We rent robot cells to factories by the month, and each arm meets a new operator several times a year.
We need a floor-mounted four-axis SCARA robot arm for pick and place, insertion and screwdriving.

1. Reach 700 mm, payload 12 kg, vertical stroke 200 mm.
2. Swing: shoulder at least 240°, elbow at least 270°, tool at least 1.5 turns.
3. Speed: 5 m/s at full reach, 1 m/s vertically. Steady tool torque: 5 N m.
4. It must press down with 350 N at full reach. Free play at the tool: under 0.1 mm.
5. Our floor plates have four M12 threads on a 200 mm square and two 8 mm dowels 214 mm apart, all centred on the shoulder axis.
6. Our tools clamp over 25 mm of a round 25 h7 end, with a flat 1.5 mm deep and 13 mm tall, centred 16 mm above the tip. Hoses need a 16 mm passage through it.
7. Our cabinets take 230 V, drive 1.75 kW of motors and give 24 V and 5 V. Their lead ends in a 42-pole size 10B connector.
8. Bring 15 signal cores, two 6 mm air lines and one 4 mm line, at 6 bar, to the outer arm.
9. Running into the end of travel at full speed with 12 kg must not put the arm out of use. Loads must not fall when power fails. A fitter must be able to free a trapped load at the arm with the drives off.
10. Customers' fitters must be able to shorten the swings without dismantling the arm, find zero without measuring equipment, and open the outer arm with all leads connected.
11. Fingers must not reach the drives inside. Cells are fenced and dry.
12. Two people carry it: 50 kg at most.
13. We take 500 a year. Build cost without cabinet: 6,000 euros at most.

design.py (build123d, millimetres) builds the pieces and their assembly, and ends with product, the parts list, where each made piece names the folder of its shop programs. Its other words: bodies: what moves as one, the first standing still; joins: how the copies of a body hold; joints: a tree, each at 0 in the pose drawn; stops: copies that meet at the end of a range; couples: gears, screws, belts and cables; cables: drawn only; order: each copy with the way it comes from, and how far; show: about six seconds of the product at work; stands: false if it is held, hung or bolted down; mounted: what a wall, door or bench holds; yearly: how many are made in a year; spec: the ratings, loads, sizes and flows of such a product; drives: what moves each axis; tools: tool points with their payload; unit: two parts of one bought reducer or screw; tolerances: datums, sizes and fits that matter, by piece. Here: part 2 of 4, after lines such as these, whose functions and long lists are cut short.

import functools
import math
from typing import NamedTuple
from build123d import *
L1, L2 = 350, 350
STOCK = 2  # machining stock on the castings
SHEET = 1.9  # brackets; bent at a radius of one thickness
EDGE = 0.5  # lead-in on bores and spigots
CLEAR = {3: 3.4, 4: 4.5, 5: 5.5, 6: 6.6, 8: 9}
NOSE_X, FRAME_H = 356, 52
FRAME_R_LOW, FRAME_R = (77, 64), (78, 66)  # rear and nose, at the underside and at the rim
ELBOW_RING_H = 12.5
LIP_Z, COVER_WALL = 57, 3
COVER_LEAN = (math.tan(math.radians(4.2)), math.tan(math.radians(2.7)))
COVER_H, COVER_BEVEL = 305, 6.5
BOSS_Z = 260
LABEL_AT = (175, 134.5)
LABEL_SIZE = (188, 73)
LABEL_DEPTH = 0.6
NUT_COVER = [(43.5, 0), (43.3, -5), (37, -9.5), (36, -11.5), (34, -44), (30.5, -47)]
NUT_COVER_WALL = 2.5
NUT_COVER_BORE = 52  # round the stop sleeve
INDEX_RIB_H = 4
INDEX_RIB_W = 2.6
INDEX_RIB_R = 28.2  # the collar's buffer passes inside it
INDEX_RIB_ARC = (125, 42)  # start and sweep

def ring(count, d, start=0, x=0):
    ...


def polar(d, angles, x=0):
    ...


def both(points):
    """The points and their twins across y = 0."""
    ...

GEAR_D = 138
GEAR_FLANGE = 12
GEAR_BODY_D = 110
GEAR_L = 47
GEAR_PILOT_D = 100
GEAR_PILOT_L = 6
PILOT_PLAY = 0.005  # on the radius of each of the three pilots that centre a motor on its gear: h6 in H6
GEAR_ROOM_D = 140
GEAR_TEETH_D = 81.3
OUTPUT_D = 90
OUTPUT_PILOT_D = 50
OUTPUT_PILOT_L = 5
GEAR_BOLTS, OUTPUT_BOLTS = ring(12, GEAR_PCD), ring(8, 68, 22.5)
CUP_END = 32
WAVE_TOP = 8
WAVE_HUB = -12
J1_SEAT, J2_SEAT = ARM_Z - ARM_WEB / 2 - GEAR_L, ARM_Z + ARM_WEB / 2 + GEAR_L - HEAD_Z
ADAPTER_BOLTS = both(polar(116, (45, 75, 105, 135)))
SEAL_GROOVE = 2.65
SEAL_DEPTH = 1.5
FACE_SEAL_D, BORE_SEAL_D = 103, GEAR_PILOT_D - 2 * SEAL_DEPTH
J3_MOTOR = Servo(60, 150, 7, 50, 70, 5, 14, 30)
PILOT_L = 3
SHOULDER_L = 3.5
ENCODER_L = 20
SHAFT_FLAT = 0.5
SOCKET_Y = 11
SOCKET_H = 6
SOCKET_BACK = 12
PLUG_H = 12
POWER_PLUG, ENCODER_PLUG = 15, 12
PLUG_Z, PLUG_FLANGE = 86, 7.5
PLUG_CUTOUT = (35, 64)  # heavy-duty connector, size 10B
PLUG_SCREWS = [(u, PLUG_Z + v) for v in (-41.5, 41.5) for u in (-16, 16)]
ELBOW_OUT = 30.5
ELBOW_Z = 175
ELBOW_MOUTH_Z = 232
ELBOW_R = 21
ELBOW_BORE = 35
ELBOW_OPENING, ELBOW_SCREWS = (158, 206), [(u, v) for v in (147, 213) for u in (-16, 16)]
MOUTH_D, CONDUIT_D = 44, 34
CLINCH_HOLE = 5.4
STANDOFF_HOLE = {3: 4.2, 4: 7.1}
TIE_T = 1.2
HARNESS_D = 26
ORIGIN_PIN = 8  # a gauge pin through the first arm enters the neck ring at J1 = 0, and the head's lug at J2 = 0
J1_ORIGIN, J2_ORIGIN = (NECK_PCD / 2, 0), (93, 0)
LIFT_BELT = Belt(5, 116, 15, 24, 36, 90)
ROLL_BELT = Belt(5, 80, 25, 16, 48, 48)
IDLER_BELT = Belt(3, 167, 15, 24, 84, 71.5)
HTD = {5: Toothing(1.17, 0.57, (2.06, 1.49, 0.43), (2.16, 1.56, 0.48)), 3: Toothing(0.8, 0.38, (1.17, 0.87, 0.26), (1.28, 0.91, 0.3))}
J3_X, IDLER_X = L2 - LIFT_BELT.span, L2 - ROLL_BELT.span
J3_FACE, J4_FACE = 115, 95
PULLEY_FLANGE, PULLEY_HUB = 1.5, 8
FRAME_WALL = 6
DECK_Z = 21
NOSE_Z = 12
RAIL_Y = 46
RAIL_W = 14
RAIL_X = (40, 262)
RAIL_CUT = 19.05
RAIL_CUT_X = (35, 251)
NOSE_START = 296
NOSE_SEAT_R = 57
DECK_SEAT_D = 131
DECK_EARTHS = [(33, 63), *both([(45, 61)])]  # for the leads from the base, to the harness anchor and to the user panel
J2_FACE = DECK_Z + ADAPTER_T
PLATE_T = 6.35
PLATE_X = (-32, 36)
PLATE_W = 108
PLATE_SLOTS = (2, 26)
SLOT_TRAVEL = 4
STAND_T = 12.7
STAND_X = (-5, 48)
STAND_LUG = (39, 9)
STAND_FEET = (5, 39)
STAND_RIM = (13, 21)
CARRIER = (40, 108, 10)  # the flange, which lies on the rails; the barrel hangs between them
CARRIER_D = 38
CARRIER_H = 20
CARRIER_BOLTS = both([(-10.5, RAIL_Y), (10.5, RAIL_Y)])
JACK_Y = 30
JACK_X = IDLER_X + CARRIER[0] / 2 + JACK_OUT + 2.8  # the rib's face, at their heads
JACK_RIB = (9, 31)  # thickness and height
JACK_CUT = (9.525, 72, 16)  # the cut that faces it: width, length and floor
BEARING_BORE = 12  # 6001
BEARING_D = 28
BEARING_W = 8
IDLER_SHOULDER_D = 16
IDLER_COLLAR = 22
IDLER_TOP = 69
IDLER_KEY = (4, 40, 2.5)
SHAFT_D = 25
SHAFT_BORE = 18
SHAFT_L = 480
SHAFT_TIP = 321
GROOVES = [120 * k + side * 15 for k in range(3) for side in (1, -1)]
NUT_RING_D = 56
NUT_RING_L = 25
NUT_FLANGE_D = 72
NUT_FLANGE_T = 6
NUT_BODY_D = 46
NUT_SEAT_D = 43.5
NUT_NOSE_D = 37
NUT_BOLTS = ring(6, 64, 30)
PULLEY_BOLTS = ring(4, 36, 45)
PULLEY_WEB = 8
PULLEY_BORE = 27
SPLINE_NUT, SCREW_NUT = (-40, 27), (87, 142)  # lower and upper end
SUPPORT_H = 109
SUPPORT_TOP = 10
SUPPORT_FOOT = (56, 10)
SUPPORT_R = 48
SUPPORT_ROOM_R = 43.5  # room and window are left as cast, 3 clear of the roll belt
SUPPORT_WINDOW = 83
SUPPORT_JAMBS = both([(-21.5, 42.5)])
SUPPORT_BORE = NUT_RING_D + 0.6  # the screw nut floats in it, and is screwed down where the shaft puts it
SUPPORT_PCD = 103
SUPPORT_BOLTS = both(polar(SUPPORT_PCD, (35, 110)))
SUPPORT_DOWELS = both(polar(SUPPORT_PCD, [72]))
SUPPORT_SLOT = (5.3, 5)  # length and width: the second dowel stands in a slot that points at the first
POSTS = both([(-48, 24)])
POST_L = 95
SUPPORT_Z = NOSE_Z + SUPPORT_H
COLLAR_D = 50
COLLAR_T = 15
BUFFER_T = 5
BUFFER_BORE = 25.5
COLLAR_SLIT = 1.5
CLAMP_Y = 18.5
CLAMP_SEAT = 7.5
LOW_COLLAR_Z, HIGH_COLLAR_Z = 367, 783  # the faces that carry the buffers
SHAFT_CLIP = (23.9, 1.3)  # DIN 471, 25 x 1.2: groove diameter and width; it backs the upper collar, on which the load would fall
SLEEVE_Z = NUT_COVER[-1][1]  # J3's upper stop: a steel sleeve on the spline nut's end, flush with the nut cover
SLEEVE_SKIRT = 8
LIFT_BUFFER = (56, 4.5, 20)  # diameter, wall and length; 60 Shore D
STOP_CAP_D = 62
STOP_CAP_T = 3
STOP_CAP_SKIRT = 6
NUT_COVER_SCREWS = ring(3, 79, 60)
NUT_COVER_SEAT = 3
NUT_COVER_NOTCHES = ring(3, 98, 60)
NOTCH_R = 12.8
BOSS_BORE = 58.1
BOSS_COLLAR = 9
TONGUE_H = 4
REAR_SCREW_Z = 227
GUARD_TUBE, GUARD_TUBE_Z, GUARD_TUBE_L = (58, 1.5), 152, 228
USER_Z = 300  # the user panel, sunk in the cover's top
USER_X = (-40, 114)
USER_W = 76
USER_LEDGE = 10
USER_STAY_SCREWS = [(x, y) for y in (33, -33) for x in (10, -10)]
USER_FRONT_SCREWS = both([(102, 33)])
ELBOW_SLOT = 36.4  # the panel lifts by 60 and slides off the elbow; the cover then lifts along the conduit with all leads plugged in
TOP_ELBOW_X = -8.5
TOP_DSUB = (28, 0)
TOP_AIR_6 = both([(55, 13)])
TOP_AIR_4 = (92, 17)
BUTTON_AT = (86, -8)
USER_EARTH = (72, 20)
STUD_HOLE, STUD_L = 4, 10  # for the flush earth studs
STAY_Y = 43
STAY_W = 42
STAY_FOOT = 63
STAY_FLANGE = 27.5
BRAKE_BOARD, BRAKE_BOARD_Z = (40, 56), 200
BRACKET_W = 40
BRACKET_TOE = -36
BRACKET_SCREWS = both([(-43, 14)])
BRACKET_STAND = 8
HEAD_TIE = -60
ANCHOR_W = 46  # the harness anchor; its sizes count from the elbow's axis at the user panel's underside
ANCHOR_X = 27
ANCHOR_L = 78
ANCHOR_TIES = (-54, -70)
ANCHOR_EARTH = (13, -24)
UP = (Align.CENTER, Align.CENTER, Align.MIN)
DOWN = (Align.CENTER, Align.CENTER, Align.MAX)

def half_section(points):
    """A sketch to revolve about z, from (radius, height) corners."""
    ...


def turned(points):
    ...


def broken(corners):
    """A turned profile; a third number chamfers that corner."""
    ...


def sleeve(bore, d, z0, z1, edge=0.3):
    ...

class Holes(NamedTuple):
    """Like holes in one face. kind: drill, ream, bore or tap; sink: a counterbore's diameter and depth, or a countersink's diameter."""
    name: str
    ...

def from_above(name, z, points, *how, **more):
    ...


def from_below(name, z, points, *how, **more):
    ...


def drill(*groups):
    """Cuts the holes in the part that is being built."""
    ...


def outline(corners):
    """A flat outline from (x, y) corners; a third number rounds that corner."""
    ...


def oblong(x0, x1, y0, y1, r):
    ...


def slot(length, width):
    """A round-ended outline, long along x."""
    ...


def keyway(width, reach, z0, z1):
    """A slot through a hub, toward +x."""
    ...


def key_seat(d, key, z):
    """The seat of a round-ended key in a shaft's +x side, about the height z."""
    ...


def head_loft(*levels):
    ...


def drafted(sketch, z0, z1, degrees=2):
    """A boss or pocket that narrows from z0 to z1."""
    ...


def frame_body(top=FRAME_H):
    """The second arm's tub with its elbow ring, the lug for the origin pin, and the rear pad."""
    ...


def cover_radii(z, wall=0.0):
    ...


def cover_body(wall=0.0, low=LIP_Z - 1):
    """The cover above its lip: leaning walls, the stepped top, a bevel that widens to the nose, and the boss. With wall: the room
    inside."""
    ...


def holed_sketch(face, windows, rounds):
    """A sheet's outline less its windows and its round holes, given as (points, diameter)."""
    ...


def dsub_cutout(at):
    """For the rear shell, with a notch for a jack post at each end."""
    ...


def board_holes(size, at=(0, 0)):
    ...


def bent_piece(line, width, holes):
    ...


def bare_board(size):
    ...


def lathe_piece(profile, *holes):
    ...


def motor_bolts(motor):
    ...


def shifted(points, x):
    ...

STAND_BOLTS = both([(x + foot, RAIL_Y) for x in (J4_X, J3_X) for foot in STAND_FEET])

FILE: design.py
FRAME_HOLES = [
    from_below("gear", J2_SEAT, GEAR_BOLTS, "tap", 6, DECK_Z - J2_SEAT),
    from_below("motor stands", 0, STAND_BOLTS, "drill", CLEAR[5], DECK_Z, sink=(10, 6)),
    from_below("nut support", 0, shifted(SUPPORT_BOLTS, L2), "drill", CLEAR[5], NOSE_Z, sink=(10, 5.5)),
    from_below("nut cover", 0, shifted(NUT_COVER_SCREWS, L2), "tap", 3, NOSE_Z),
    from_above("adapter", DECK_Z, ADAPTER_BOLTS, "tap", 5, DECK_Z - J2_SEAT),
    from_above("idler carrier", DECK_Z, shifted(CARRIER_BOLTS, IDLER_X), "tap", 5, 12.5, through=False),
    from_above("spline nut", NOSE_Z, shifted(NUT_BOLTS, L2), "tap", 4, NOSE_Z),
    from_above("dowels", NOSE_Z, shifted(SUPPORT_DOWELS, L2), "ream", 5, 8, through=False),
    from_above("earth screws", DECK_Z + STOCK, DECK_EARTHS, "tap", 4, 8, through=False),
    from_below("origin pin", -ELBOW_RING_H, [J2_ORIGIN], "ream", ORIGIN_PIN, 10, through=False),
    from_below("roll gauge's pin", 0, [(L2 + SUPPORT_PCD / 2, 0)], "ream", ORIGIN_PIN, NOSE_Z)]


def frame_room(z, less=0.0):
    """The radii of the tub's inside at that height."""
    return [r - FRAME_WALL - less - (FRAME_H - z) / 32 for r in FRAME_R]


def nose_seat():
    r, x = NOSE_SEAT_R, NOSE_START - 12
    with BuildSketch() as seat:
        with BuildLine():
            FilletPolyline((NOSE_X, r), (x, r), (x, -r), (NOSE_X, -r), radius=10)
            ThreePointArc((NOSE_X, -r), (NOSE_X + r, 0), (NOSE_X, r))
        make_face()
    return seat.face()


@functools.cache
def frame_core(prints=25):
    """The tub's inside, over a deck round the elbow, two rails, two cross ribs and a deck in the nose, with stock where they are milled."""
    top, deck = FRAME_H + STOCK, DECK_Z + STOCK
    room = head_loft((*frame_room(FRAME_WALL), FRAME_WALL), (*frame_room(top), top), (*frame_room(top, 1), top + prints))
    pads = [drafted(Face(Wire.make_circle(FRAME_R[0] - 4)), 0, deck), drafted(oblong(-90, RAIL_X[0] + 12, -90, 90, 5), 0, deck),
            drafted(oblong(NOSE_START, NOSE_X + 90, -90, 90, 5), 0, NOSE_Z + STOCK),
            drafted(oblong(L2 / 2 + 12, L2 / 2 + 19, -90, 90, 1), 0, 16),
            drafted(oblong(JACK_X - STOCK - 1, JACK_X + JACK_RIB[0], -90, 90, 2), 0, JACK_RIB[1]),
            *[drafted(oblong(*RAIL_X, y - RAIL_W / 2 - 0.8, y + RAIL_W / 2 + 0.8, 5), 0, deck) for y in (RAIL_Y, -RAIL_Y)]]
    with BuildPart() as core:
        add(room)
        fillet(core.faces().sort_by(Axis.Z)[0].edges(), 3)
        add(pads, mode=Mode.SUBTRACT)
    return core.part


@functools.cache
def frame_pattern():
    """The tub's outside as cast, parted at its rim, with the pocket for the gear and the hole for the nut."""
    body, (gear, pilot, nut) = frame_body(FRAME_H + STOCK), [d / 2 - STOCK for d in (GEAR_ROOM_D, GEAR_PILOT_D, NUT_RING_D)]
    with BuildPart() as frame:
        add(body)
        revolve(half_section([(0, -15), (gear, -15), (gear - 0.7, J2_SEAT - STOCK), (pilot, J2_SEAT - STOCK), (pilot - 0.7, 30), (0, 30)]),
                mode=Mode.SUBTRACT)
        with Locations((L2, 0, -1)):
            Cone(nut, nut - 0.7, 20, align=UP, mode=Mode.SUBTRACT)
    return frame.part


@functools.cache
def make_frame():
    pattern, core, seat, pilot, nut = frame_pattern(), frame_core(), nose_seat(), GEAR_PILOT_D / 2, NUT_RING_D / 2
    with BuildPart() as frame:
        add(pattern)
        add(core, mode=Mode.SUBTRACT)
        split(bisect_by=Plane.XY.offset(FRAME_H), keep=Keep.BOTTOM)
        revolve(half_section([(0, -15), (GEAR_ROOM_D / 2, -15), (GEAR_ROOM_D / 2, J2_SEAT), (pilot + EDGE, J2_SEAT),
                              (pilot, J2_SEAT + EDGE), (pilot, DECK_Z - 1),
                              (pilot + 1, DECK_Z), (DECK_SEAT_D / 2, DECK_Z), (DECK_SEAT_D / 2, 30), (0, 30)]), mode=Mode.SUBTRACT)
        with BuildSketch(Plane.XY.offset(DECK_Z)), Locations(*both([(sum(RAIL_CUT_X) / 2, RAIL_Y)])):
            SlotCenterToCenter(RAIL_CUT_X[1] - RAIL_CUT_X[0], RAIL_CUT)
        extrude(amount=5, mode=Mode.SUBTRACT)
        with BuildSketch(Plane.XY.offset(JACK_CUT[2])), Locations((JACK_X - JACK_CUT[0] / 2, 0)):
            SlotCenterToCenter(JACK_CUT[1], JACK_CUT[0], rotation=90)
        extrude(amount=JACK_RIB[1], mode=Mode.SUBTRACT)
        extrude(seat.moved(Pos(0, 0, NOSE_Z)), 5, dir=(0, 0, 1), mode=Mode.SUBTRACT)
        add(turned([(0, -1), (nut, -1), (nut, NOSE_Z - EDGE), (nut + EDGE, NOSE_Z), (0, NOSE_Z)]).moved(Pos(L2, 0, 0)), mode=Mode.SUBTRACT)
        drill(*FRAME_HOLES)
    return frame.part


SUPPORT_HOLES = [
    from_below("foot", 0, SUPPORT_BOLTS, "tap", 5, SUPPORT_FOOT[1]),
    from_below("dowel", 0, SUPPORT_DOWELS[:1], "ream", 5, SUPPORT_FOOT[1]),
    from_above("screw nut", SUPPORT_H, NUT_BOLTS, "tap", 4, SUPPORT_TOP),
    from_above("cover posts", SUPPORT_H, POSTS, "tap", 4, SUPPORT_TOP)]


def dowel_slot():
    with BuildSketch() as slot, Locations(SUPPORT_DOWELS[1]):
        SlotOverall(*SUPPORT_SLOT, rotation=90)
    return slot.face()


@functools.cache
def support_pattern():
    """The screw nut's support as cast, before its core: a foot, a tower and one broad ear for both cover posts."""
    (foot_r, foot_h), top, (ear_x, ear_y) = SUPPORT_FOOT, SUPPORT_H + STOCK, POSTS[0]
    ears = drafted(oblong(ear_x - 7.5, 0, -ear_y - 7.5, ear_y + 7.5, 7), SUPPORT_H - SUPPORT_TOP - 1, top)
    with BuildPart() as tower:
        revolve(half_section([(0, -STOCK), (foot_r + STOCK, -STOCK), (foot_r + STOCK - 0.3, foot_h), (SUPPORT_R + 0.8, foot_h),
                              (SUPPORT_R, foot_h + 2), (SUPPORT_R - 2.3, top), (0, top)]))
        add(ears)
    return tower.part


@functools.cache
def support_core(prints=20):
    """The room for the pulleys, the window for the belts, and the hole for the nut."""
    under, nut = SUPPORT_H - SUPPORT_TOP, NUT_RING_D / 2 - STOCK
    window = Solid.make_loft([oblong(-SUPPORT_FOOT[0] - 12 - d, 0, -SUPPORT_WINDOW / 2 - d, SUPPORT_WINDOW / 2 + d,
                                     3).moved(Pos(0, 0, z)).outer_wire()
                              for z, d in ((-prints, -0.5), (-STOCK, 0.7), (under, -1.4))], ruled=True)
    with BuildPart() as core:
        revolve(half_section([(0, -prints), (SUPPORT_ROOM_R - 1.2, -prints), (SUPPORT_ROOM_R, -STOCK), (SUPPORT_ROOM_R - 2.2, under - 3),
                              (SUPPORT_ROOM_R - 3.2, under - 0.9), (SUPPORT_ROOM_R - 5.3, under), (nut, under),
                              (nut - 1, SUPPORT_H + prints), (0, SUPPORT_H + prints)]))
        add(window)
        with Locations(*[(x, y, SUPPORT_FOOT[1]) for x, y in SUPPORT_JAMBS]):  # blunts the window's edges
            Cone(9.5, 7.5, under - SUPPORT_FOOT[1], align=UP)
    return core.part


@functools.cache
def make_nut_support():
    pattern, core, nut, (foot_r, foot_h) = support_pattern(), support_core(), SUPPORT_BORE / 2, SUPPORT_FOOT
    with BuildPart() as support:
        add(pattern)
        add(core, mode=Mode.SUBTRACT)
        Box(4 * SUPPORT_R, 4 * SUPPORT_R, SUPPORT_H, align=UP, mode=Mode.INTERSECT)
        revolve(half_section([(foot_r, 0), (2 * foot_r, 0), (2 * foot_r, foot_h + 1), (foot_r, foot_h + 1)]), mode=Mode.SUBTRACT)
        revolve(half_section([(0, 50), (nut, 50), (nut, SUPPORT_H - EDGE), (nut + EDGE, SUPPORT_H), (0, SUPPORT_H)]), mode=Mode.SUBTRACT)
        drill(*SUPPORT_HOLES)
        extrude(dowel_slot(), foot_h, dir=(0, 0, 1), mode=Mode.SUBTRACT)
    return support.part


# ================================================================ Belt drives
def tip_radius(belt, teeth):
    return belt.radius(teeth) - HTD[belt.pitch].land


@functools.cache
def toothed(belt, teeth):
    """The section of HTD pulley stock: round grooves, the first toward +x, that blend into the tips."""
    (depth, radius, blend), tip = HTD[belt.pitch].groove, tip_radius(belt, teeth)
    with BuildSketch() as section:
        Circle(tip)
        with PolarLocations(tip - depth + radius, teeth):
            Circle(radius, mode=Mode.SUBTRACT)
        fillet(section.vertices(), blend)
    return section.face()


# The large pulleys are turned from toothed stock. The nut pulleys stand on their nuts' end faces, at z = 0; the screw pulley is mounted
# upside down
SPLINE_TEETH = [ROLL_BELT.z + side * (ROLL_BELT.width / 2 + 2.5) - SPLINE_NUT[1] for side in (-1, 1)]
SPLINE_PULLEY = broken([(NUT_SEAT_D / 2, -3, EDGE), (27, -3, EDGE), (27, SPLINE_TEETH[0]),
                        (tip_radius(ROLL_BELT, ROLL_BELT.large), SPLINE_TEETH[0]),
                        (tip_radius(ROLL_BELT, ROLL_BELT.large), SPLINE_TEETH[1]), (24, SPLINE_TEETH[1], EDGE), (24, PULLEY_WEB),
                        (PULLEY_BORE / 2, PULLEY_WEB, 0.3), (PULLEY_BORE / 2, 0, 0.3), (NUT_SEAT_D / 2, 0)])
SCREW_TEETH = (-12.5, PULLEY_WEB)
SCREW_PULLEY = broken([(NUT_SEAT_D / 2, SCREW_TEETH[0], EDGE), (tip_radius(LIFT_BELT, LIFT_BELT.large), SCREW_TEETH[0]),
                       (tip_radius(LIFT_BELT, LIFT_BELT.large), PULLEY_WEB),
                       (PULLEY_BORE / 2, PULLEY_WEB, 0.3), (PULLEY_BORE / 2, 0, 0.3), (NUT_SEAT_D / 2, 0)])
PULLEY_HOLES = from_above("to the nut", PULLEY_WEB, PULLEY_BOLTS, "drill", CLEAR[5], PULLEY_WEB)
IDLER_PULLEY_Z = IDLER_COLLAR + ROLL_BELT.width + 2 + 2 * PULLEY_FLANGE
IDLER_PULLEY_L = IDLER_TOP - IDLER_PULLEY_Z
IDLER_PULLEY = broken([(BEARING_BORE / 2, 0, 0.3), (tip_radius(IDLER_BELT, IDLER_BELT.large), 0),
                       (tip_radius(IDLER_BELT, IDLER_BELT.large), IDLER_PULLEY_L), (BEARING_BORE / 2, IDLER_PULLEY_L, 0.3)])
IDLER_KEYWAY = BEARING_BORE / 2 + 1.8


def large_pulley(belt, profile, *holes):
    """A length of stock, turned to the profile everywhere but on its teeth."""
    stock, tip, heights = toothed(belt, belt.large), tip_radius(belt, belt.large), [z for _, z in profile]
    with BuildPart() as pulley:
        extrude(stock.moved(Pos(0, 0, min(heights))), max(heights) - min(heights))
        revolve(half_section([(r + 1 if r == tip else r, z) for r, z in profile]), mode=Mode.INTERSECT)
        drill(*holes)
    return pulley.part


def make_spline_pulley():
    return large_pulley(ROLL_BELT, SPLINE_PULLEY, PULLEY_HOLES)


def make_screw_pulley():
    return large_pulley(LIFT_BELT, SCREW_PULLEY, PULLEY_HOLES)


def make_idler_pulley():
    blank = large_pulley(IDLER_BELT, IDLER_PULLEY)
    with BuildPart() as pulley:
        add(blank)
        add(keyway(IDLER_KEY[0], IDLER_KEYWAY, 0, IDLER_PULLEY_L), mode=Mode.SUBTRACT)
    return pulley.part


BEARING_SEAT = BEARING_BORE + 0.01  # m5, for the inner rings
IDLER_SHAFT = broken([(0, -3), (BEARING_SEAT / 2, -3, EDGE), (BEARING_SEAT / 2, CARRIER_H), (IDLER_SHOULDER_D / 2, CARRIER_H, 0.3),
                      (IDLER_SHOULDER_D / 2, IDLER_COLLAR, 0.3), (BEARING_BORE / 2 - 0.01, IDLER_COLLAR),
                      (BEARING_BORE / 2 - 0.01, IDLER_TOP - 0.5, EDGE), (0, IDLER_TOP - 0.5)])
CIRCLIP_GROOVE = (11.5, -1.1, 0)  # DIN 471, 12 x 1
IDLER_KEY_Z = (IDLER_COLLAR + IDLER_TOP) / 2
IDLER_END = from_above("end screw", IDLER_TOP - 0.5, [(0, 0)], "tap", 5, 14, through=False)


def make_idler_shaft():
    (root, low, high), seat = CIRCLIP_GROOVE, key_seat(BEARING_BORE, IDLER_KEY, IDLER_KEY_Z)
    with BuildPart() as shaft:
        revolve(half_section(IDLER_SHAFT))
        revolve(half_section([(root / 2, low), (root, low), (root, high), (root / 2, high)]), mode=Mode.SUBTRACT)
        add(seat, mode=Mode.SUBTRACT)
        drill(IDLER_END)
    return shaft.part


IDLER_SPACER = sleeve(BEARING_BORE + 0.1, IDLER_SHOULDER_D, 0, CARRIER_H - 2 * BEARING_W)  # between the inner rings


def make_idler_spacer():
    return lathe_piece(IDLER_SPACER)


def slots(points):
    return [slot(SLOT_TRAVEL + CLEAR[5], CLEAR[5]).moved(Pos(*p)) for p in points]


def carrier_outline():
    return oblong(-CARRIER[0] / 2, CARRIER[0] / 2, -CARRIER[1] / 2, CARRIER[1] / 2, 4)


CARRIER_BORE = BEARING_D + 0.01  # H7: the outer rings slide in
BORE_CLIP = (29.4, 1.3, 1.2)  # DIN 472, 28 x 1.2: groove diameter, groove width, thickness
BORE_CLIPS_Z = (BEARING_W, CARRIER_H - BEARING_W - BORE_CLIP[2])
BORE_GROOVES_Z = [z + BORE_CLIP[2] / 2 for z in BORE_CLIPS_Z]
JACK_HOLES = Holes("tension screws", Plane.YZ.offset(CARRIER[0] / 2), [(y, CARRIER[2] / 2) for y in (JACK_Y, -JACK_Y)], "tap", 4, 12,
                   through=False)


def make_idler_carrier():
    r, flange, ways = CARRIER_BORE / 2, carrier_outline(), slots(CARRIER_BOLTS)
    with BuildPart() as carrier:
        extrude(flange, CARRIER[2])
        Cylinder(CARRIER_D / 2, CARRIER_H, align=UP)
        revolve(half_section([(0, 0), (r + EDGE, 0), (r, EDGE), (r, CARRIER_H - EDGE), (r + EDGE, CARRIER_H), (0, CARRIER_H)]),
                mode=Mode.SUBTRACT)
        with Locations(*[(0, 0, z) for z in BORE_GROOVES_Z]):
            Cylinder(BORE_CLIP[0] / 2, BORE_CLIP[1], mode=Mode.SUBTRACT)
        extrude(ways, CARRIER[2], mode=Mode.SUBTRACT)
        drill(JACK_HOLES)
    return carrier.part


PLATE_BOLTS = both([(x, RAIL_Y) for x in PLATE_SLOTS])
PLATE_HOLES = [from_above("motor", PLATE_T, motor_bolts(J3_MOTOR), "tap", J3_MOTOR.screw, PLATE_T)]


def motor_plate_blank():
    return holed_sketch(oblong(*PLATE_X, -PLATE_W / 2, PLATE_W / 2, 2), slots(PLATE_BOLTS), [([(0, 0)], J3_MOTOR.pilot + 0.4)])


def make_motor_plate():
    blank = motor_plate_blank()
    with BuildPart() as plate:
        extrude(blank, PLATE_T)
        drill(*PLATE_HOLES)
    return plate.part


def stand_height(face):
    return face - PLATE_T - DECK_Z


def stand_blank(face, stock=0.0):
    """A motor stand lying flat: two legs, and a lug for the tension screw."""
    (x0, x1), (lug_x, lug_h), h = STAND_X, STAND_LUG, stand_height(face)
    edge = outline([(x0, -stock), (x1, -stock), (x1, h + lug_h), (lug_x, h + lug_h), (lug_x, h + stock), (x0, h + stock)])
    return holed_sketch(edge, [oblong(x0 + STAND_RIM[0], x1 - STAND_RIM[0], STAND_RIM[1], h - STAND_RIM[1], 6)], [])


def stand_holes(face):
    h, mid = stand_height(face), STAND_T / 2
    return [Holes("motor plate", Plane((0, h, mid), x_dir=(1, 0, 0), z_dir=(0, 1, 0)), [(x, 0) for x in PLATE_SLOTS], "tap", 5, 12,
                  through=False),
            Holes("feet", Plane((0, 0, mid), x_dir=(1, 0, 0), z_dir=(0, -1, 0)), [(x, 0) for x in STAND_FEET], "tap", 5, 12, through=False),
            Holes("tension screw", Plane.YZ.offset(STAND_X[1]), [(h + PLATE_T / 2, mid)], "tap", 4, STAND_X[1] - STAND_LUG[0])]


def motor_stand(face):
    blank = stand_blank(face)
    with BuildPart() as stand:
        extrude(blank, STAND_T)
        drill(*stand_holes(face))
    return stand.part


def make_j3_stand():
    return motor_stand(J3_FACE)


def make_j4_stand():
    return motor_stand(J4_FACE)


# ================================================================ Stop collars
COLLAR = broken([(SHAFT_D / 2, 0, EDGE), (COLLAR_D / 2, 0, 0.3), (COLLAR_D / 2, COLLAR_T, 1), (SHAFT_D / 2, COLLAR_T, EDGE)])
CLAMP_AT = [(CLAMP_Y, COLLAR_T / 2)]
COLLAR_HOLES = [Holes("screw head", Plane.YZ.offset(COLLAR_D / 2), CLAMP_AT, "drill", CLEAR[5], COLLAR_D / 2,
                      sink=(11, COLLAR_D / 2 - CLAMP_SEAT)),
                Holes("clamp thread", Plane.YZ, CLAMP_AT, "tap", 5, COLLAR_D / 2 - 4)]


def make_collar():
    with BuildPart() as collar:
        revolve(half_section(COLLAR))
        drill(*COLLAR_HOLES)
        Box(COLLAR_SLIT, COLLAR_D, COLLAR_T, align=(Align.CENTER, Align.MIN, Align.MIN), mode=Mode.SUBTRACT)
    return collar.part


def make_collar_buffer():
    with BuildPart() as buffer:
        Cylinder(COLLAR_D / 2, BUFFER_T, align=UP)
        Hole(BUFFER_BORE / 2)
        Box(COLLAR_SLIT, COLLAR_D, BUFFER_T, align=(Align.CENTER, Align.MIN, Align.MIN), mode=Mode.SUBTRACT)
    return buffer.part


SLEEVE_FLOOR = SPLINE_NUT[0] - SLEEVE_Z
STOP_SLEEVE = broken([(SHAFT_D / 2 + 0.5, 0, EDGE), (COLLAR_D / 2, 0, EDGE), (COLLAR_D / 2, SLEEVE_FLOOR + SLEEVE_SKIRT, EDGE),
                      (NUT_NOSE_D / 2, SLEEVE_FLOOR + SLEEVE_SKIRT, EDGE), (NUT_NOSE_D / 2, SLEEVE_FLOOR), (SHAFT_D / 2 + 0.5, SLEEVE_FLOOR)])


def make_stop_sleeve():
    """It takes the lower collar's whole buffer, turns with it, and leads the blow through the nut's bearing into the frame."""
    return lathe_piece(STOP_SLEEVE)


def make_lift_buffer():
    d, wall, length = LIFT_BUFFER
    with BuildPart() as buffer:
        Cylinder(d / 2, length, align=UP)
        Hole(d / 2 - wall)
    return buffer.part


STOP_CAP_BORE = LIFT_BUFFER[0] + 0.2
STOP_CAP = broken([(SHAFT_D / 2 + 0.5, 0, EDGE), (STOP_CAP_D / 2, 0, EDGE), (STOP_CAP_D / 2, STOP_CAP_T + STOP_CAP_SKIRT, EDGE),
                   (STOP_CAP_BORE / 2, STOP_CAP_T + STOP_CAP_SKIRT, EDGE), (STOP_CAP_BORE / 2, STOP_CAP_T), (SHAFT_D / 2 + 0.5, STOP_CAP_T)])


def make_stop_cap():
    """It stands still over the spinning screw nut, and takes the upper collar's whole buffer on its face at z = 0."""
    return lathe_piece(STOP_CAP)


# ================================================================ Covers, and what carries them
WELL_Z = SUPPORT_Z + POST_L
REAR_LEAN = math.atan(COVER_LEAN[0])
REAR_SCREW = Plane((-cover_radii(REAR_SCREW_Z)[0], 0, REAR_SCREW_Z), x_dir=(0, -1, 0), z_dir=(-math.cos(REAR_LEAN), 0, math.sin(REAR_LEAN)))


def user_outline(grow=0.0):
    r, x0, x1 = USER_W / 2 + grow, USER_X[0] - grow, USER_X[1] + grow
    return outline([(x0, -r, r - 0.5), (x1, -r, max(6 + grow, 3)), (x1, r, max(6 + grow, 3)), (x0, r, r - 0.5)])


def user_opening():
    r = USER_W / 2 - USER_LEDGE
    return outline([(USER_X[0] + 6.5, -r, r - 2), (USER_X[1] - 6, -r, 5), (USER_X[1] - 6, r, 5), (USER_X[0] + 6.5, r, r - 2)])


@functools.cache
def cover_outside():
    """The cover as a solid, with its lip, less the panel's recess and the two screw wells."""
    body, lip = cover_body(), head_loft((*FRAME_R, FRAME_H), (*FRAME_R, LIP_Z - 2), (FRAME_R[0] - 0.15, FRAME_R[1] - 0.15, LIP_Z))
    recess = drafted(user_outline(1), COVER_H + 1, USER_Z, 3)
    with BuildPart() as cover:
        add([body, lip])
        add(recess, mode=Mode.SUBTRACT)
        with Locations(*[(x, y, WELL_Z + COVER_WALL) for x, y in shifted(POSTS, L2)]):
            Cone(4.8, 5.4, 20, align=UP, mode=Mode.SUBTRACT)
    return cover.part


@functools.cache
def cover_room():
    """The room under the cover, less the walls of recess and wells and the bosses for two inserts."""
    room, ledge = cover_body(COVER_WALL, FRAME_H - TONGUE_H - 1), drafted(user_outline(1 + COVER_WALL), COVER_H, USER_Z - COVER_WALL, 3)
    step = head_loft((*frame_room(FRAME_H - TONGUE_H - 1, 3.6), FRAME_H - TONGUE_H - 1), (*frame_room(FRAME_H, 3.7), LIP_Z - COVER_WALL))
    with BuildPart() as inside:
        add([room, step])
        with Locations((L2, 0, BOSS_Z)):
            Cone(BOSS_BORE / 2 + 1.8, BOSS_BORE / 2 + 2.1, BOSS_COLLAR, align=DOWN, mode=Mode.SUBTRACT)
        add(ledge, mode=Mode.SUBTRACT)
        with Locations(*[(x, y, WELL_Z) for x, y in shifted(POSTS, L2)]):
            Cone(7.2, 7.8, 20, align=UP, mode=Mode.SUBTRACT)
        with Locations(*[(x, y, USER_Z) for x, y in USER_FRONT_SCREWS]):
            Cone(4.6, 4.9, 8, align=DOWN, mode=Mode.SUBTRACT)
    return inside.part


def cover_tongue():
    return head_loft((*frame_room(FRAME_H - TONGUE_H, 1.2), FRAME_H - TONGUE_H), (*frame_room(FRAME_H, 1), FRAME_H))


@functools.cache
def cover_openings():
    """What the mould's cavity half shuts off in the top."""
    window = drafted(user_opening(), USER_Z + 1, USER_Z - COVER_WALL - 1, 3)
    with BuildPart() as steel:
        add(window)
        with Locations((L2, 0, BOSS_Z + 1)):
            Cone(BOSS_BORE / 2 - 0.01, BOSS_BORE / 2 + 0.11, BOSS_COLLAR + 2, align=DOWN)
        for points, z, d, depth in ((shifted(POSTS, L2), WELL_Z + COVER_WALL, CLEAR[4], COVER_WALL),
                                    (USER_STAY_SCREWS, USER_Z, CLEAR[4], COVER_WALL), (USER_FRONT_SCREWS, USER_Z, 5, 8)):
            with Locations(*[(x, y, z + 1) for x, y in points]):
                Cylinder(d / 2, depth + 2, align=DOWN)
    return steel.part


@functools.cache
def cover_slides(reach=120):
    """What three slides form: the label field in each side, and the screw hole in the rear."""
    floor = head_loft((*cover_radii(LIP_Z, LABEL_DEPTH), LIP_Z), (*cover_radii(COVER_H, LABEL_DEPTH), COVER_H))
    fields = [Solid.make_box(LABEL_SIZE[0], reach, LABEL_SIZE[1],
                             Plane((LABEL_AT[0] - LABEL_SIZE[0] / 2, y, LABEL_AT[1] - LABEL_SIZE[1] / 2))) - floor for y in (0, -reach)]
    return [*fields, Solid.make_cylinder(CLEAR[4] / 2, reach,
                                         Plane(REAR_SCREW.offset(-COVER_WALL / 2).origin, z_dir=(-1, 0, 0)).offset(-COVER_WALL))]


@functools.cache
def make_cover():
    outside, tongue, room, openings, slides = cover_outside(), cover_tongue(), cover_room(), cover_openings(), cover_slides()
    with BuildPart() as cover:
        add([outside, tongue])
        add(room, mode=Mode.SUBTRACT)
        add(openings, mode=Mode.SUBTRACT)
        add(slides, mode=Mode.SUBTRACT)
    return cover.part


def make_shaft_guard():
    with BuildPart() as guard:
        Cylinder(GUARD_TUBE[0] / 2, GUARD_TUBE_L, align=UP)
        Hole(GUARD_TUBE[0] / 2 - GUARD_TUBE[1])
    return guard.part


def nut_cover_outside():
    top = NUT_COVER[-1][1]
    rib = drafted(SlotArc(CenterArc((0, 0), INDEX_RIB_R, *INDEX_RIB_ARC), INDEX_RIB_W), top + 0.5, top - INDEX_RIB_H, 3)
    with BuildPart() as cup:
        revolve(half_section([(0, 0), *NUT_COVER, (0, top)]))
        add(rib)
        with Locations(*[(x, y, -NUT_COVER_SEAT) for x, y in NUT_COVER_NOTCHES]):
            Cone(NOTCH_R + 0.3, NOTCH_R, 9, align=DOWN, mode=Mode.SUBTRACT)
        with Locations(*NUT_COVER_SCREWS):
            Cylinder(CLEAR[3] / 2, 10, mode=Mode.SUBTRACT)
        Cylinder(NUT_COVER_BORE / 2, -3 * top, mode=Mode.SUBTRACT)
    return cup.part


def nut_cover_room():
    w = NUT_COVER_WALL
    inner = [(r - w * across, z + w * along)
             for (r, z), (across, along) in zip(NUT_COVER, ((1, 0.4), (1, 0.5), (0.7, 0.7), (1, 0.2), (1, 0.4), (0.4, 1)))]
    with BuildPart() as room:
        revolve(half_section([(0, 1), *inner, (0, inner[-1][1])]))
        with Locations(*NUT_COVER_NOTCHES):
            Cone(NOTCH_R + w + 0.1, NOTCH_R + w - 0.3, 14, align=DOWN, mode=Mode.SUBTRACT)
    return room.part


def make_nut_cover():
    outside, room = nut_cover_outside(), nut_cover_room()
    with BuildPart() as cover:
        add(outside)
        add(room, mode=Mode.SUBTRACT)
    return cover.part

def user_panel_blank():
    forked = (user_outline() - slot(USER_W + ELBOW_SLOT, ELBOW_SLOT).moved(Pos(TOP_ELBOW_X - USER_W / 2, 0))).face()
    forked = forked.fillet_2d(2, forked.vertices().group_by(Axis.X)[0])
    return holed_sketch(forked, [dsub_cutout(TOP_DSUB)],
                        [(USER_STAY_SCREWS + USER_FRONT_SCREWS, CLEAR[4]), (TOP_AIR_6, 14.3), ([TOP_AIR_4], 12.3), ([BUTTON_AT], 22.3),
                         ([USER_EARTH], STUD_HOLE)])


def make_user_panel():
    blank = user_panel_blank()
    with BuildPart() as panel:
        extrude(blank, SHEET)
    return panel.part


# A stay stands on the J2 adapter, its foot pointing outward along +x, and carries the cover and the user panel
STAY_H = USER_Z - COVER_WALL - J2_FACE
STAY_LINE = [(STAY_FOOT, SHEET / 2), (STAY_Y, SHEET / 2), (STAY_Y, STAY_H - SHEET / 2), (STAY_FLANGE, STAY_H - SHEET / 2)]
STAY_INSIDE = Plane((STAY_Y - SHEET / 2, 0, 0), x_dir=(0, -1, 0), z_dir=(-1, 0, 0))
STAY_HOLES = [
    from_above("foot", SHEET, both([ADAPTER_BOLTS[2][::-1]]), "drill", CLEAR[5], SHEET),
    Holes("board standoffs", STAY_INSIDE, board_holes(BRAKE_BOARD, (0, BRAKE_BOARD_Z - J2_FACE)), "drill", STANDOFF_HOLE[3], SHEET),
    from_above("clinch nuts", STAY_H, both([USER_STAY_SCREWS[0][::-1]]), "drill", CLINCH_HOLE, SHEET)]


def make_panel_stay():
    return bent_piece(STAY_LINE, STAY_W, STAY_HOLES)


def make_brake_board():
    return bare_board(BRAKE_BOARD)


# The head bracket leans with the cover's rear wall and takes its screw and a tie
BRACKET_FRONT = REAR_SCREW.offset(-COVER_WALL - 0.1 - BRACKET_STAND)
BRACKET_BACK = Plane(Pos(0, 0, -J2_FACE) * BRACKET_FRONT.offset(SHEET).location)
BRACKET_LINE = [(BRACKET_TOE, SHEET / 2),
                *[(BRACKET_BACK.origin.X + SHEET / 2 / math.cos(REAR_LEAN) + (z - BRACKET_BACK.origin.Z) * COVER_LEAN[0], z)
                  for z in (SHEET / 2, BRACKET_BACK.origin.Z + 10)]]
BRACKET_HOLES = [
    from_above("foot", SHEET, BRACKET_SCREWS, "drill", CLEAR[4], SHEET),
    Holes("cover standoff", BRACKET_BACK, [(0, 0)], "drill", STANDOFF_HOLE[4], SHEET),
    Holes("tie", BRACKET_BACK, [(s * (HARNESS_D + TIE_T) / 2, HEAD_TIE) for s in (-1, 1)], "drill", 5, SHEET)]


def make_head_bracket():
    return bent_piece(BRACKET_LINE, BRACKET_W, BRACKET_HOLES)


# The harness anchor hangs under the elbow's nut; its two ties take the conduit's pull and twist off all twelve leads
ANCHOR_LINE = [(-ANCHOR_W / 2, -SHEET / 2), (ANCHOR_X, -SHEET / 2), (ANCHOR_X, -ANCHOR_L)]
ANCHOR_END_R = ANCHOR_W / 2 - 0.5
ANCHOR_INSIDE = Plane((ANCHOR_X - SHEET / 2, 0, 0), x_dir=(0, -1, 0), z_dir=(-1, 0, 0))
ANCHOR_HOLES = [
    from_above("elbow", 0, [(0, 0)], "drill", ELBOW_SLOT, SHEET),
    Holes("ties", ANCHOR_INSIDE, [(s * (HARNESS_D + TIE_T) / 2, z) for z in ANCHOR_TIES for s in (-1, 1)], "drill", 5, SHEET),
    Holes("earth stud", Plane.YZ.offset(ANCHOR_X + SHEET / 2), [ANCHOR_EARTH], "drill", STUD_HOLE, SHEET)]


def make_harness_anchor():
    strip, plan = bent_piece(ANCHOR_LINE, ANCHOR_W, ANCHOR_HOLES), oblong(-ANCHOR_W / 2, 2 * ANCHOR_W, -ANCHOR_W / 2, ANCHOR_W / 2, ANCHOR_END_R)
    with BuildPart() as anchor:
        add(strip)
        extrude(plan, -ANCHOR_L, mode=Mode.INTERSECT)
    return anchor.part


# ================================================================ Bought units
ROLLER_R = 47  # the crossed rollers, drawn as one ring
ROLLER_Z = 38.5
ROLLER = 4.5


def make_gear_housing():
    """Flange, body and outer race of the crossed roller bearing; its lip seal isn't drawn."""
    r, race, end = GEAR_BODY_D / 2, OUTPUT_D / 2 + 0.3, GEAR_L - 1.5
    groove = ROLLER + 0.05 + ROLLER_R - race
    profile = broken([(GEAR_D / 2, 0, EDGE), (GEAR_D / 2, GEAR_FLANGE, EDGE), (r, GEAR_FLANGE), (r, end, EDGE), (race, end),
                      (race, ROLLER_Z + groove), (race + groove, ROLLER_Z),
                      (race, ROLLER_Z - groove), (race, CUP_END - 2), (42, CUP_END - 4), (42, WAVE_TOP), (r - 0.5, WAVE_TOP), (r - 0.5, 0)])
    return lathe_piece(profile, from_above("flange", GEAR_FLANGE, GEAR_BOLTS, "drill", CLEAR[6], GEAR_FLANGE))


def make_circular_spline():
    """With the pilot and the groove for the face seal; the fine teeth are drawn as a smooth face."""
    teeth, pilot, seal = GEAR_TEETH_D / 2 + 0.1, GEAR_PILOT_D / 2 - PILOT_PLAY, FACE_SEAL_D / 2 - 0.3
    return lathe_piece(broken([(teeth, -GEAR_PILOT_L), (pilot, -GEAR_PILOT_L, EDGE), (pilot, 0), (seal, 0), (seal, SEAL_DEPTH),
                               (seal + SEAL_GROOVE, SEAL_DEPTH), (seal + SEAL_GROOVE, 0),
                               (GEAR_BODY_D / 2 - 0.5, 0), (GEAR_BODY_D / 2 - 0.5, WAVE_TOP), (teeth, WAVE_TOP)]))


def make_flexspline():
    r = GEAR_TEETH_D / 2
    return lathe_piece([(r - 1.5, -GEAR_PILOT_L), (r, -GEAR_PILOT_L), (r, WAVE_TOP), (r - 0.5, WAVE_TOP + 1), (r - 0.5, CUP_END - 4),
                        (r - 4, CUP_END - 0.5), (26, CUP_END - 0.5), (26, CUP_END),
                        (13, CUP_END), (13, CUP_END - 7), (26, CUP_END - 7), (26, CUP_END - 1.5), (r - 4.5, CUP_END - 1.5),
                        (r - 1.5, CUP_END - 4.5)])


OUTPUT_THREADS = from_above("output", GEAR_L, OUTPUT_BOLTS, "drill", 8, 14.5)


def make_gear_output():
    """Inner race, rollers and output flange."""
    r, pilot = OUTPUT_D / 2, OUTPUT_PILOT_D / 2 - 0.01
    ridge = ROLLER + ROLLER_R - r
    return lathe_piece(broken([(0, CUP_END - 5), (13, CUP_END - 5), (13, CUP_END), (r, CUP_END), (r, ROLLER_Z - ridge + 0.01),
                               (r + ridge - 0.01, ROLLER_Z), (r, ROLLER_Z + ridge - 0.01), (r, GEAR_L, EDGE),
                               (pilot, GEAR_L), (pilot, GEAR_L + OUTPUT_PILOT_L, EDGE), (0, GEAR_L + OUTPUT_PILOT_L)]), OUTPUT_THREADS)


def wave_generator(motor):
    """Hub, cam and thin ball bearing; the Oldham slide between hub and cam and the ellipse of a few tenths aren't drawn."""
    r, low, mid, ball = GEAR_TEETH_D / 2 - 1.55, 0.3 - GEAR_PILOT_L, 33.5, 5.6
    with BuildPart() as plug:
        revolve(half_section(broken([(motor.shaft / 2, WAVE_HUB, EDGE), (16, WAVE_HUB, EDGE), (16, low), (mid - 2.2, low), (mid - 2.2, 1),
                                     (mid + 2.2, 1), (mid + 2.2, low), (r, low), (r, WAVE_TOP, EDGE), (motor.shaft / 2, WAVE_TOP)])))
        with Locations(*[(x, y, 0.5) for x, y in ring(23, 2 * mid)]):
            Sphere(ball / 2)
        add(keyway(motor.key[0], motor.shaft / 2 + motor.key[0] - motor.key[2] + 0.3, WAVE_HUB, WAVE_TOP), mode=Mode.SUBTRACT)
    return plug.part


def key_height(motor):
    return motor.shaft_l - 2 - motor.key[1] / 2


def parallel_key(key):
    """DIN 6885 A, long along x, on its back."""
    with BuildPart() as bar:
        with BuildSketch():
            SlotOverall(key[1], key[0])
        extrude(amount=key[0])
        chamfer(bar.edges().filter_by(Plane.XY), 0.3)
    return bar.part


def sockets(motor):
    """The mouths of a servo's power and encoder sockets, with z pointing out."""
    return [Plane((-motor.size / 2 - SOCKET_H, y, ENCODER_L + SOCKET_BACK - motor.length), x_dir=(0, 0, -1), z_dir=(-1, 0, 0)).location
            for y in (SOCKET_Y, -SOCKET_Y)]


def keyed_nose(width):
    """A plug's nose, with one corner cut off so that it goes in one way only."""
    h = width / 2 - 2
    return outline([(-h, -h), (h, -h), (h, h - 2), (h - 2, h), (-h, h)])


def rotor_profile(motor, play=0.0):
    core, journal, back = 0.27 * motor.size + 10 * play, motor.shaft / 2 + 2 + play, ENCODER_L - motor.length
    return [(0, back - 8 - play), (journal - 3, back - 8 - play), (journal - 3, back + 10 - play), (core, back + 10 - play),
            (core, -20 + play), (journal, -20 + play), (journal, SHOULDER_L), (0, SHOULDER_L)]


def servo_case(motor):
    """Flange on z = 0, body below it, encoder cap at the far end, both sockets toward -x."""
    body_l, pilot, noses = motor.length - ENCODER_L, motor.pilot / 2 - PILOT_PLAY, [keyed_nose(w) for w in (POWER_PLUG, ENCODER_PLUG)]
    with BuildPart() as case:
        with BuildSketch():
            Rectangle(motor.size, motor.size)
            Circle(motor.pcd / 2 + motor.screw + 1, mode=Mode.INTERSECT)
        extrude(amount=-body_l)
        with BuildSketch(Plane.XY.offset(-motor.flange)), PolarLocations(motor.pcd / 2 + 10, 4, 45):
            SlotCenterToCenter(20, 2 * motor.screw + 1)
        extrude(amount=-motor.length, mode=Mode.SUBTRACT)
        revolve(half_section(broken([(0, -motor.length), (0.42 * motor.size, -motor.length, 2), (0.42 * motor.size, -body_l),
                                     (0, -body_l)])))
        revolve(half_section(broken([(0, 0), (pilot, 0), (pilot, PILOT_L, EDGE), (0, PILOT_L)])))
        revolve(half_section(rotor_profile(motor, 0.04)), mode=Mode.SUBTRACT)
        drill(from_above("flange", 0, motor_bolts(motor), "drill", CLEAR[motor.screw], motor.flange))
        for mouth, width, nose in zip(sockets(motor), (POWER_PLUG, ENCODER_PLUG), noses):
            with Locations(mouth):
                Box(width, width, SOCKET_H, align=DOWN)
            extrude(nose.moved(mouth), -SOCKET_H + 1, mode=Mode.SUBTRACT)
    return case.part


def servo_rotor(motor):
    r = motor.shaft / 2
    seat = key_seat(motor.shaft, motor.key, key_height(motor)) if motor.key else None
    with BuildPart() as rotor:
        revolve(half_section(broken(rotor_profile(motor)[:-1] + [(r, SHOULDER_L), (r, motor.shaft_l, EDGE), (0, motor.shaft_l)])))
        if motor.key:
            add(seat, mode=Mode.SUBTRACT)
            drill(from_above("end screw", motor.shaft_l, [(0, 0)], "tap", 5, 14, through=False))
        else:
            with Locations((0, 0, SHOULDER_L + 1)), PolarLocations(r - SHAFT_FLAT, 2, 0, 180):
                Box(2, motor.shaft, motor.shaft_l, align=(Align.MIN, Align.CENTER, Align.MIN), mode=Mode.SUBTRACT)
    return rotor.part


def motor_plug(width, angled=False):
    """The cable leaves by the back, or along +x from an angled plug."""
    nose = keyed_nose(width + 0.04)  # it wipes tight in its socket; the latch isn't drawn
    with BuildPart() as plug:
        Box(width, width, PLUG_H, align=UP)
        chamfer(plug.edges().group_by(Axis.Z)[-1], 1.5)
        extrude(nose, 1.5 - SOCKET_H)
        if angled:
            with Locations((0, 0, PLUG_H / 2)):
                Cylinder(4, width / 2 + 4, rotation=(0, 90, 0), align=UP)
    return plug.part


def make_shaft():
    """Ball screw spline shaft; the tool end is 25 h7. The helical track isn't drawn."""
    (root, width), low = SHAFT_CLIP, HIGH_COLLAR_Z + COLLAR_T - SHAFT_TIP
    with BuildPart() as shaft:
        revolve(half_section(sleeve(SHAFT_BORE, SHAFT_D, 0, SHAFT_L, EDGE)))
        revolve(half_section([(root / 2, low), (root, low), (root, low + width), (root / 2, low + width)]), mode=Mode.SUBTRACT)
        with Locations(*polar(SHAFT_D + 1.6, GROOVES)):
            Cylinder(1.7, SHAFT_L, align=UP, mode=Mode.SUBTRACT)
        with Locations((0, SHAFT_D / 2, 16)):
            Box(SHAFT_D, 3, 13, mode=Mode.SUBTRACT)
        with Locations((1.5 - SHAFT_D / 2, 0, 16)):
            Cone(0, 2, 1.6, rotation=(0, -90, 0), align=UP, mode=Mode.SUBTRACT)
    return shaft.part


BALL_ROWS = (6, NUT_RING_L - 6)


def ball_rows(r, height):
    return [point for z in BALL_ROWS for point in ((r, z - height), (r + height, z), (r, z + height))]


def make_nut_ring():
    """Flanged outer ring of a nut's support bearing, from z = 0 up."""
    r, flange, bore = NUT_RING_D / 2 - 0.01, NUT_RING_L - NUT_FLANGE_T, NUT_BODY_D / 2 + 0.3
    profile = broken([(bore, 0), (r, 0, EDGE), (r, flange), (NUT_FLANGE_D / 2, flange), (NUT_FLANGE_D / 2, NUT_RING_L, EDGE),
                      (bore, NUT_RING_L), *ball_rows(bore, 2.25)[::-1]])
    return lathe_piece(profile, from_above("flange", NUT_RING_L, NUT_BOLTS, "drill", CLEAR[4], NUT_FLANGE_T))


SPLINE_RING_Z, SCREW_RING_Z = [z + NUT_FLANGE_T - NUT_RING_L for z in (NOSE_Z, SUPPORT_Z)]
SPLINE_THREADS = from_above("pulley", SPLINE_NUT[1] - SPLINE_RING_Z, PULLEY_BOLTS, "drill", 5, 10)
SCREW_THREADS = from_below("pulley", SCREW_NUT[0] - SCREW_RING_Z, PULLEY_BOLTS, "drill", 5, 10)


def nut_profile(ends, ring_z, low_d, high_d):
    (low, high), bore, r = [z - ring_z for z in ends], SHAFT_D / 2 + 0.04, NUT_BODY_D / 2
    return broken([(bore, low, EDGE), (low_d / 2, low, EDGE), (low_d / 2, 0), (r, 0), *ball_rows(r, 2.5), (r, NUT_RING_L),
                   (high_d / 2, NUT_RING_L), (high_d / 2, high, EDGE), (bore, high, EDGE)])


def make_spline_nut():
    with BuildPart() as nut:
        revolve(half_section(nut_profile(SPLINE_NUT, SPLINE_RING_Z, NUT_NOSE_D - 0.05, NUT_SEAT_D - 0.02)))
        with Locations(*[(x, y, SPLINE_NUT[0] - SPLINE_RING_Z + 6) for x, y in polar(SHAFT_D + 1.6, GROOVES)]):  # its six rows of balls
            Cylinder(1.66, SPLINE_NUT[1] - SPLINE_NUT[0] - 12, align=UP)
        drill(SPLINE_THREADS)
    return nut.part


def make_screw_nut():
    return lathe_piece(nut_profile(SCREW_NUT, SCREW_RING_Z, NUT_SEAT_D - 0.02, 42), SCREW_THREADS)


def flanged_pulley(belt, bore, hub):
    """Stock HTD pulley from z = 0 up: flange, teeth, flange, then a hub with two set screws, or no hub and a keyway."""
    tip, face = tip_radius(belt, belt.small), belt.width + 2
    top, teeth = face + 2 * PULLEY_FLANGE, toothed(belt, belt.small)
    with BuildPart() as pulley:
        extrude(teeth.moved(Pos(0, 0, PULLEY_FLANGE)), face)
        with Locations((0, 0, 0), (0, 0, top - PULLEY_FLANGE)):
            Cylinder(tip + 2.2, PULLEY_FLANGE, align=UP)
        if hub:
            with Locations((0, 0, top)):
                Cylinder(hub / 2, PULLEY_HUB, align=UP)
            with Locations(*set_screws(belt, 0)):
                Cylinder(2, hub, align=UP, mode=Mode.SUBTRACT)
        else:
            add(keyway(IDLER_KEY[0], IDLER_KEYWAY, 0, top), mode=Mode.SUBTRACT)
        Hole(bore / 2)
    return pulley.part


def set_screws(belt, r):
    """Over the two flats of a motor's shaft, which points down."""
    return [Rot(0, 0, turn) * Location((r, 0, belt.width + 2 + 2 * PULLEY_FLANGE + PULLEY_HUB / 2), (0, 90, 0)) for turn in (0, -90)]


def belt_slant(belt):
    return math.asin(belt.radius(belt.small - belt.large) / belt.span)


def belt_point(belt, s, h):
    """The point s along the loop, clockwise from the top of the small pulley, and h outside the pitch line."""
    r1, r2, a = belt.radius(belt.small), belt.radius(belt.large), belt_slant(belt)
    run, wrap, s = belt.span * math.cos(a), r2 * (math.pi - 2 * a), s % (belt.teeth * belt.pitch)
    if s < run:
        return (r1 + h) * math.sin(a) + s * math.cos(a), (r1 + h) * math.cos(a) - s * math.sin(a)
    if s < run + wrap:
        t = math.pi / 2 - a - (s - run) / r2
        return belt.span + (r2 + h) * math.cos(t), (r2 + h) * math.sin(t)
    if (s := s - run - wrap) < run:
        return belt.span + (r2 + h) * math.sin(a) - s * math.cos(a), -(r2 + h) * math.cos(a) - s * math.sin(a)
    t = a - math.pi / 2 - (s - run) / r1
    return (r1 + h) * math.cos(t), (r1 + h) * math.sin(t)


def belt_phase(belt, turn):
    """Where a tooth lies along the loop when the large pulley has a groove at this angle."""
    a = belt_slant(belt)
    return (belt.span * math.cos(a) + belt.radius(belt.large) * (math.pi / 2 - a - math.radians(turn))) % belt.pitch


def small_turn(belt, turn):
    """The angle of the small pulley's first groove then."""
    return math.degrees(math.pi / 2 - belt_slant(belt) - belt_phase(belt, turn) / belt.radius(belt.small)) % (360 / belt.small)


def belt_tooth(depth, radius, blend):
    """A tooth's three arcs as seven points, along the belt and under its land: a blend, the round crown, a blend."""
    sweep = math.acos(1 - depth / (radius + blend))
    foot = (radius + blend) * math.sin(sweep)
    half = [(foot - blend * math.sin(a), blend * (1 - math.cos(a))) for a in (0, sweep / 2, sweep)]
    return [(-u, v) for u, v in half] + [(0, depth)] + half[::-1]


def timing_belt(belt, turn=0.0):
    back, land, tooth, _ = HTD[belt.pitch]
    teeth = [[belt_point(belt, belt_phase(belt, turn) + k * belt.pitch + u, -land - v) for u, v in belt_tooth(*tooth)] for k in range(belt.teeth)]
    inside = Wire([edge for p, after in zip(teeth, teeth[1:] + teeth[:1])
                   for edge in (*[Edge.make_three_point_arc(*p[k:k + 3]) for k in (0, 2, 4)], Edge.make_line(p[-1], after[0]))])
    r1, r2 = belt.radius(belt.small) + back, belt.radius(belt.large) + back
    a, b = belt_point(belt, 0, back), belt_point(belt, belt.span * math.cos(belt_slant(belt)), back)
    with BuildPart() as loop:
        with BuildLine() as outside:
            Line(a, b)
            ThreePointArc(b, (belt.span + r2, 0), (b[0], -b[1]))
            Line((b[0], -b[1]), (a[0], -a[1]))
            ThreePointArc((a[0], -a[1]), (-r1, 0), a)
        extrude(Face(outside.wire(), [inside]).moved(Pos(0, 0, -belt.width / 2)), belt.width, dir=(0, 0, 1))
    return loop.part


# The main connector, about its middle on the panel's outside: x across, y along, z outward
PLUG_W = 43
PLUG_L = 73
PLUG_SPLIT = 25.5
HOOD_H = 91
HOOD_PAD = (27.5, 72.5)
PLUG_BACK = -15
LEVER_PIVOT, HOOD_PEG = (13.8, 22.5), (13.3, 37)
LEVER_SIDE = [(7, 25), (7, 18), (11, 13), (16.5, 13), (35, 25), (35, 41), (22, 46.5), (18.5, 46.5), (13, 41), (16.4, 40), (16.4, 33),
              (9.5, 26.5)]


def pegs(at, d, reach):
    return [Solid.make_cylinder(d / 2, 2 * reach, Plane.YZ.offset(-reach).shift_origin((-reach, side * at[0], at[1]))) for side in (1, -1)]


def make_main_socket():
    shell = oblong(-PLUG_W / 2, PLUG_W / 2, -PLUG_L / 2, PLUG_L / 2, 7.5)
    with BuildPart() as socket:
        for width, length, high in ((PLUG_W + 4, 100, 5), (PLUG_W, 93, PLUG_FLANGE)):
            with BuildSketch():
                RectangleRounded(width, length, 5)
            extrude(amount=high)
        extrude(shell, PLUG_SPLIT)
        with Locations((0, 0, PLUG_BACK)):  # the insert
            Box(PLUG_CUTOUT[0] - 1, PLUG_CUTOUT[1] - 1, PLUG_SPLIT - PLUG_BACK + 8, align=UP)
        add(pegs(LEVER_PIVOT, 8, PLUG_W / 2 + 3))
        with Locations(*[(u, v - PLUG_Z) for u, v in PLUG_SCREWS]):
            Hole(CLEAR[4] / 2)
    return socket.part


def make_main_hood():
    shell, straight = oblong(-PLUG_W / 2, PLUG_W / 2, -PLUG_L / 2, PLUG_L / 2, 7.5), 46
    with BuildPart() as hood:
        extrude(shell.moved(Pos(0, 0, PLUG_SPLIT)), straight - PLUG_SPLIT)
        for z, length, width in ((straight, PLUG_L - 2, PLUG_W - 2), (straight + 6, PLUG_L - 3, PLUG_W - 2.5), (HOOD_H - 2, 58, PLUG_W - 5),
                                 (HOOD_H, 55, PLUG_W - 8)):
            with BuildSketch(Plane.XY.offset(z)):
                RectangleRounded(width, length, 4)
        loft(ruled=True)
        with Locations(*[(side * PLUG_W / 2, 0, z) for side in (1, -1) for z in range(69, 90, 4)]):  # grip grooves
            Box(8.5, 52, 2, mode=Mode.SUBTRACT)
        with Locations((0, -HOOD_PAD[0], HOOD_PAD[1])):  # the pad for a side entry
            Box(PLUG_W - 3, 10, 14)
        with Locations((0, 0, HOOD_H)):  # M25 cable entry
            Cylinder(PLUG_W / 2 - 1.5, 13, align=DOWN)
            Cylinder(12.5, 30, align=DOWN, mode=Mode.SUBTRACT)
        add(pegs(HOOD_PEG, 6, PLUG_W / 2 + 3))
        add(pegs(LEVER_PIVOT, 8.2, PLUG_W), mode=Mode.SUBTRACT)
        with Locations((0, 0, PLUG_SPLIT)):
            Box(PLUG_CUTOUT[0] - 0.8, PLUG_CUTOUT[1] - 0.8, 8.2, align=UP, mode=Mode.SUBTRACT)
    return hood.part


def make_latch():
    half, end = PLUG_W / 2 + 0.2, PLUG_L / 2 + 0.2
    with BuildPart() as lever:
        with BuildSketch(Plane.XY.offset(26)):  # the bridge round the housing's end
            RectangleRounded(2 * half + 2.4, 2 * end + 2.4, 8.9)
            RectangleRounded(20, 2 * end + 7.2, 1)
            RectangleRounded(2 * half, 2 * end, 7.7, mode=Mode.SUBTRACT)
            with Locations((0, 27)):
                Rectangle(2 * PLUG_W, PLUG_L, align=(Align.CENTER, Align.MIN), mode=Mode.INTERSECT)
        extrude(amount=15)
        for x in (half, -half - 1.5):
            with BuildSketch(Plane.YZ.offset(x)):
                Polygon(*LEVER_SIDE, align=None)
                with Locations(LEVER_PIVOT):
                    Circle(4.05, mode=Mode.SUBTRACT)
                with Locations((19.5, 29.7)):
                    Circle(1.5, mode=Mode.SUBTRACT)
            extrude(amount=1.5)
        with Locations((0, end + 2, 40)):  # the thumb tab
            Box(20, 12, 2, align=(Align.CENTER, Align.MIN, Align.MIN))
    return lever.part


ELBOW_FLANGE, ELBOW_NECK_Z = (48, 140, 230, 8.5), 209
ELBOW_THREADS = from_below("flange", 0, ELBOW_SCREWS, "drill", 4, ELBOW_FLANGE[3] - 0.3)


def make_base_elbow():
    """On the panel's outside, in the panel's coordinates; its mouth looks up."""
    (width, low, high, thick), upright = ELBOW_FLANGE, Location((0, 0, ELBOW_OUT), (-90, 0, 0))
    flange = oblong(-width / 2, width / 2, low, high, 5)

    def bend(r, top, back):
        with BuildPart() as knee:
            with BuildSketch(Plane.XY.offset(back)):
                with Locations((0, ELBOW_Z)):
                    Circle(r)
                    Rectangle(2 * r, top - ELBOW_Z, align=(Align.CENTER, Align.MIN))
            extrude(amount=ELBOW_OUT - back)
            with BuildSketch(Plane.XY.offset(ELBOW_OUT)):
                with BuildLine():
                    RadiusArc((r, ELBOW_Z), (0, ELBOW_Z - r), r)
                    Polyline((0, ELBOW_Z - r), (0, top), (r, top), (r, ELBOW_Z))
                make_face()
            revolve(axis=Axis((0, 0, ELBOW_OUT), (0, -1, 0)), revolution_arc=180)
        return knee.part

    outside, inside = bend(ELBOW_R, ELBOW_NECK_Z, 1), bend(ELBOW_BORE / 2, ELBOW_OPENING[1], -1)
    with BuildPart() as elbow:
        extrude(flange, thick)
        with Locations(*[(side * (ELBOW_R - 0.3), ELBOW_Z, thick) for side in (1, -1)]):  # two rivet heads
            Cone(3, 1.5, 2, align=UP)
        add([outside, turned(broken([(0, ELBOW_NECK_Z - 0.5), (MOUTH_D / 2 - 0.2, ELBOW_NECK_Z - 0.5, 1),
                                     (MOUTH_D / 2 - 0.2, ELBOW_MOUTH_Z, 1), (0, ELBOW_MOUTH_Z)])).moved(upright)])
        add([inside, Solid.make_cylinder(ELBOW_BORE / 2 - 0.2, 40, Plane.XY.offset(ELBOW_OPENING[1] - 5)).moved(upright)],
            mode=Mode.SUBTRACT)
        drill(ELBOW_THREADS)
    return elbow.part
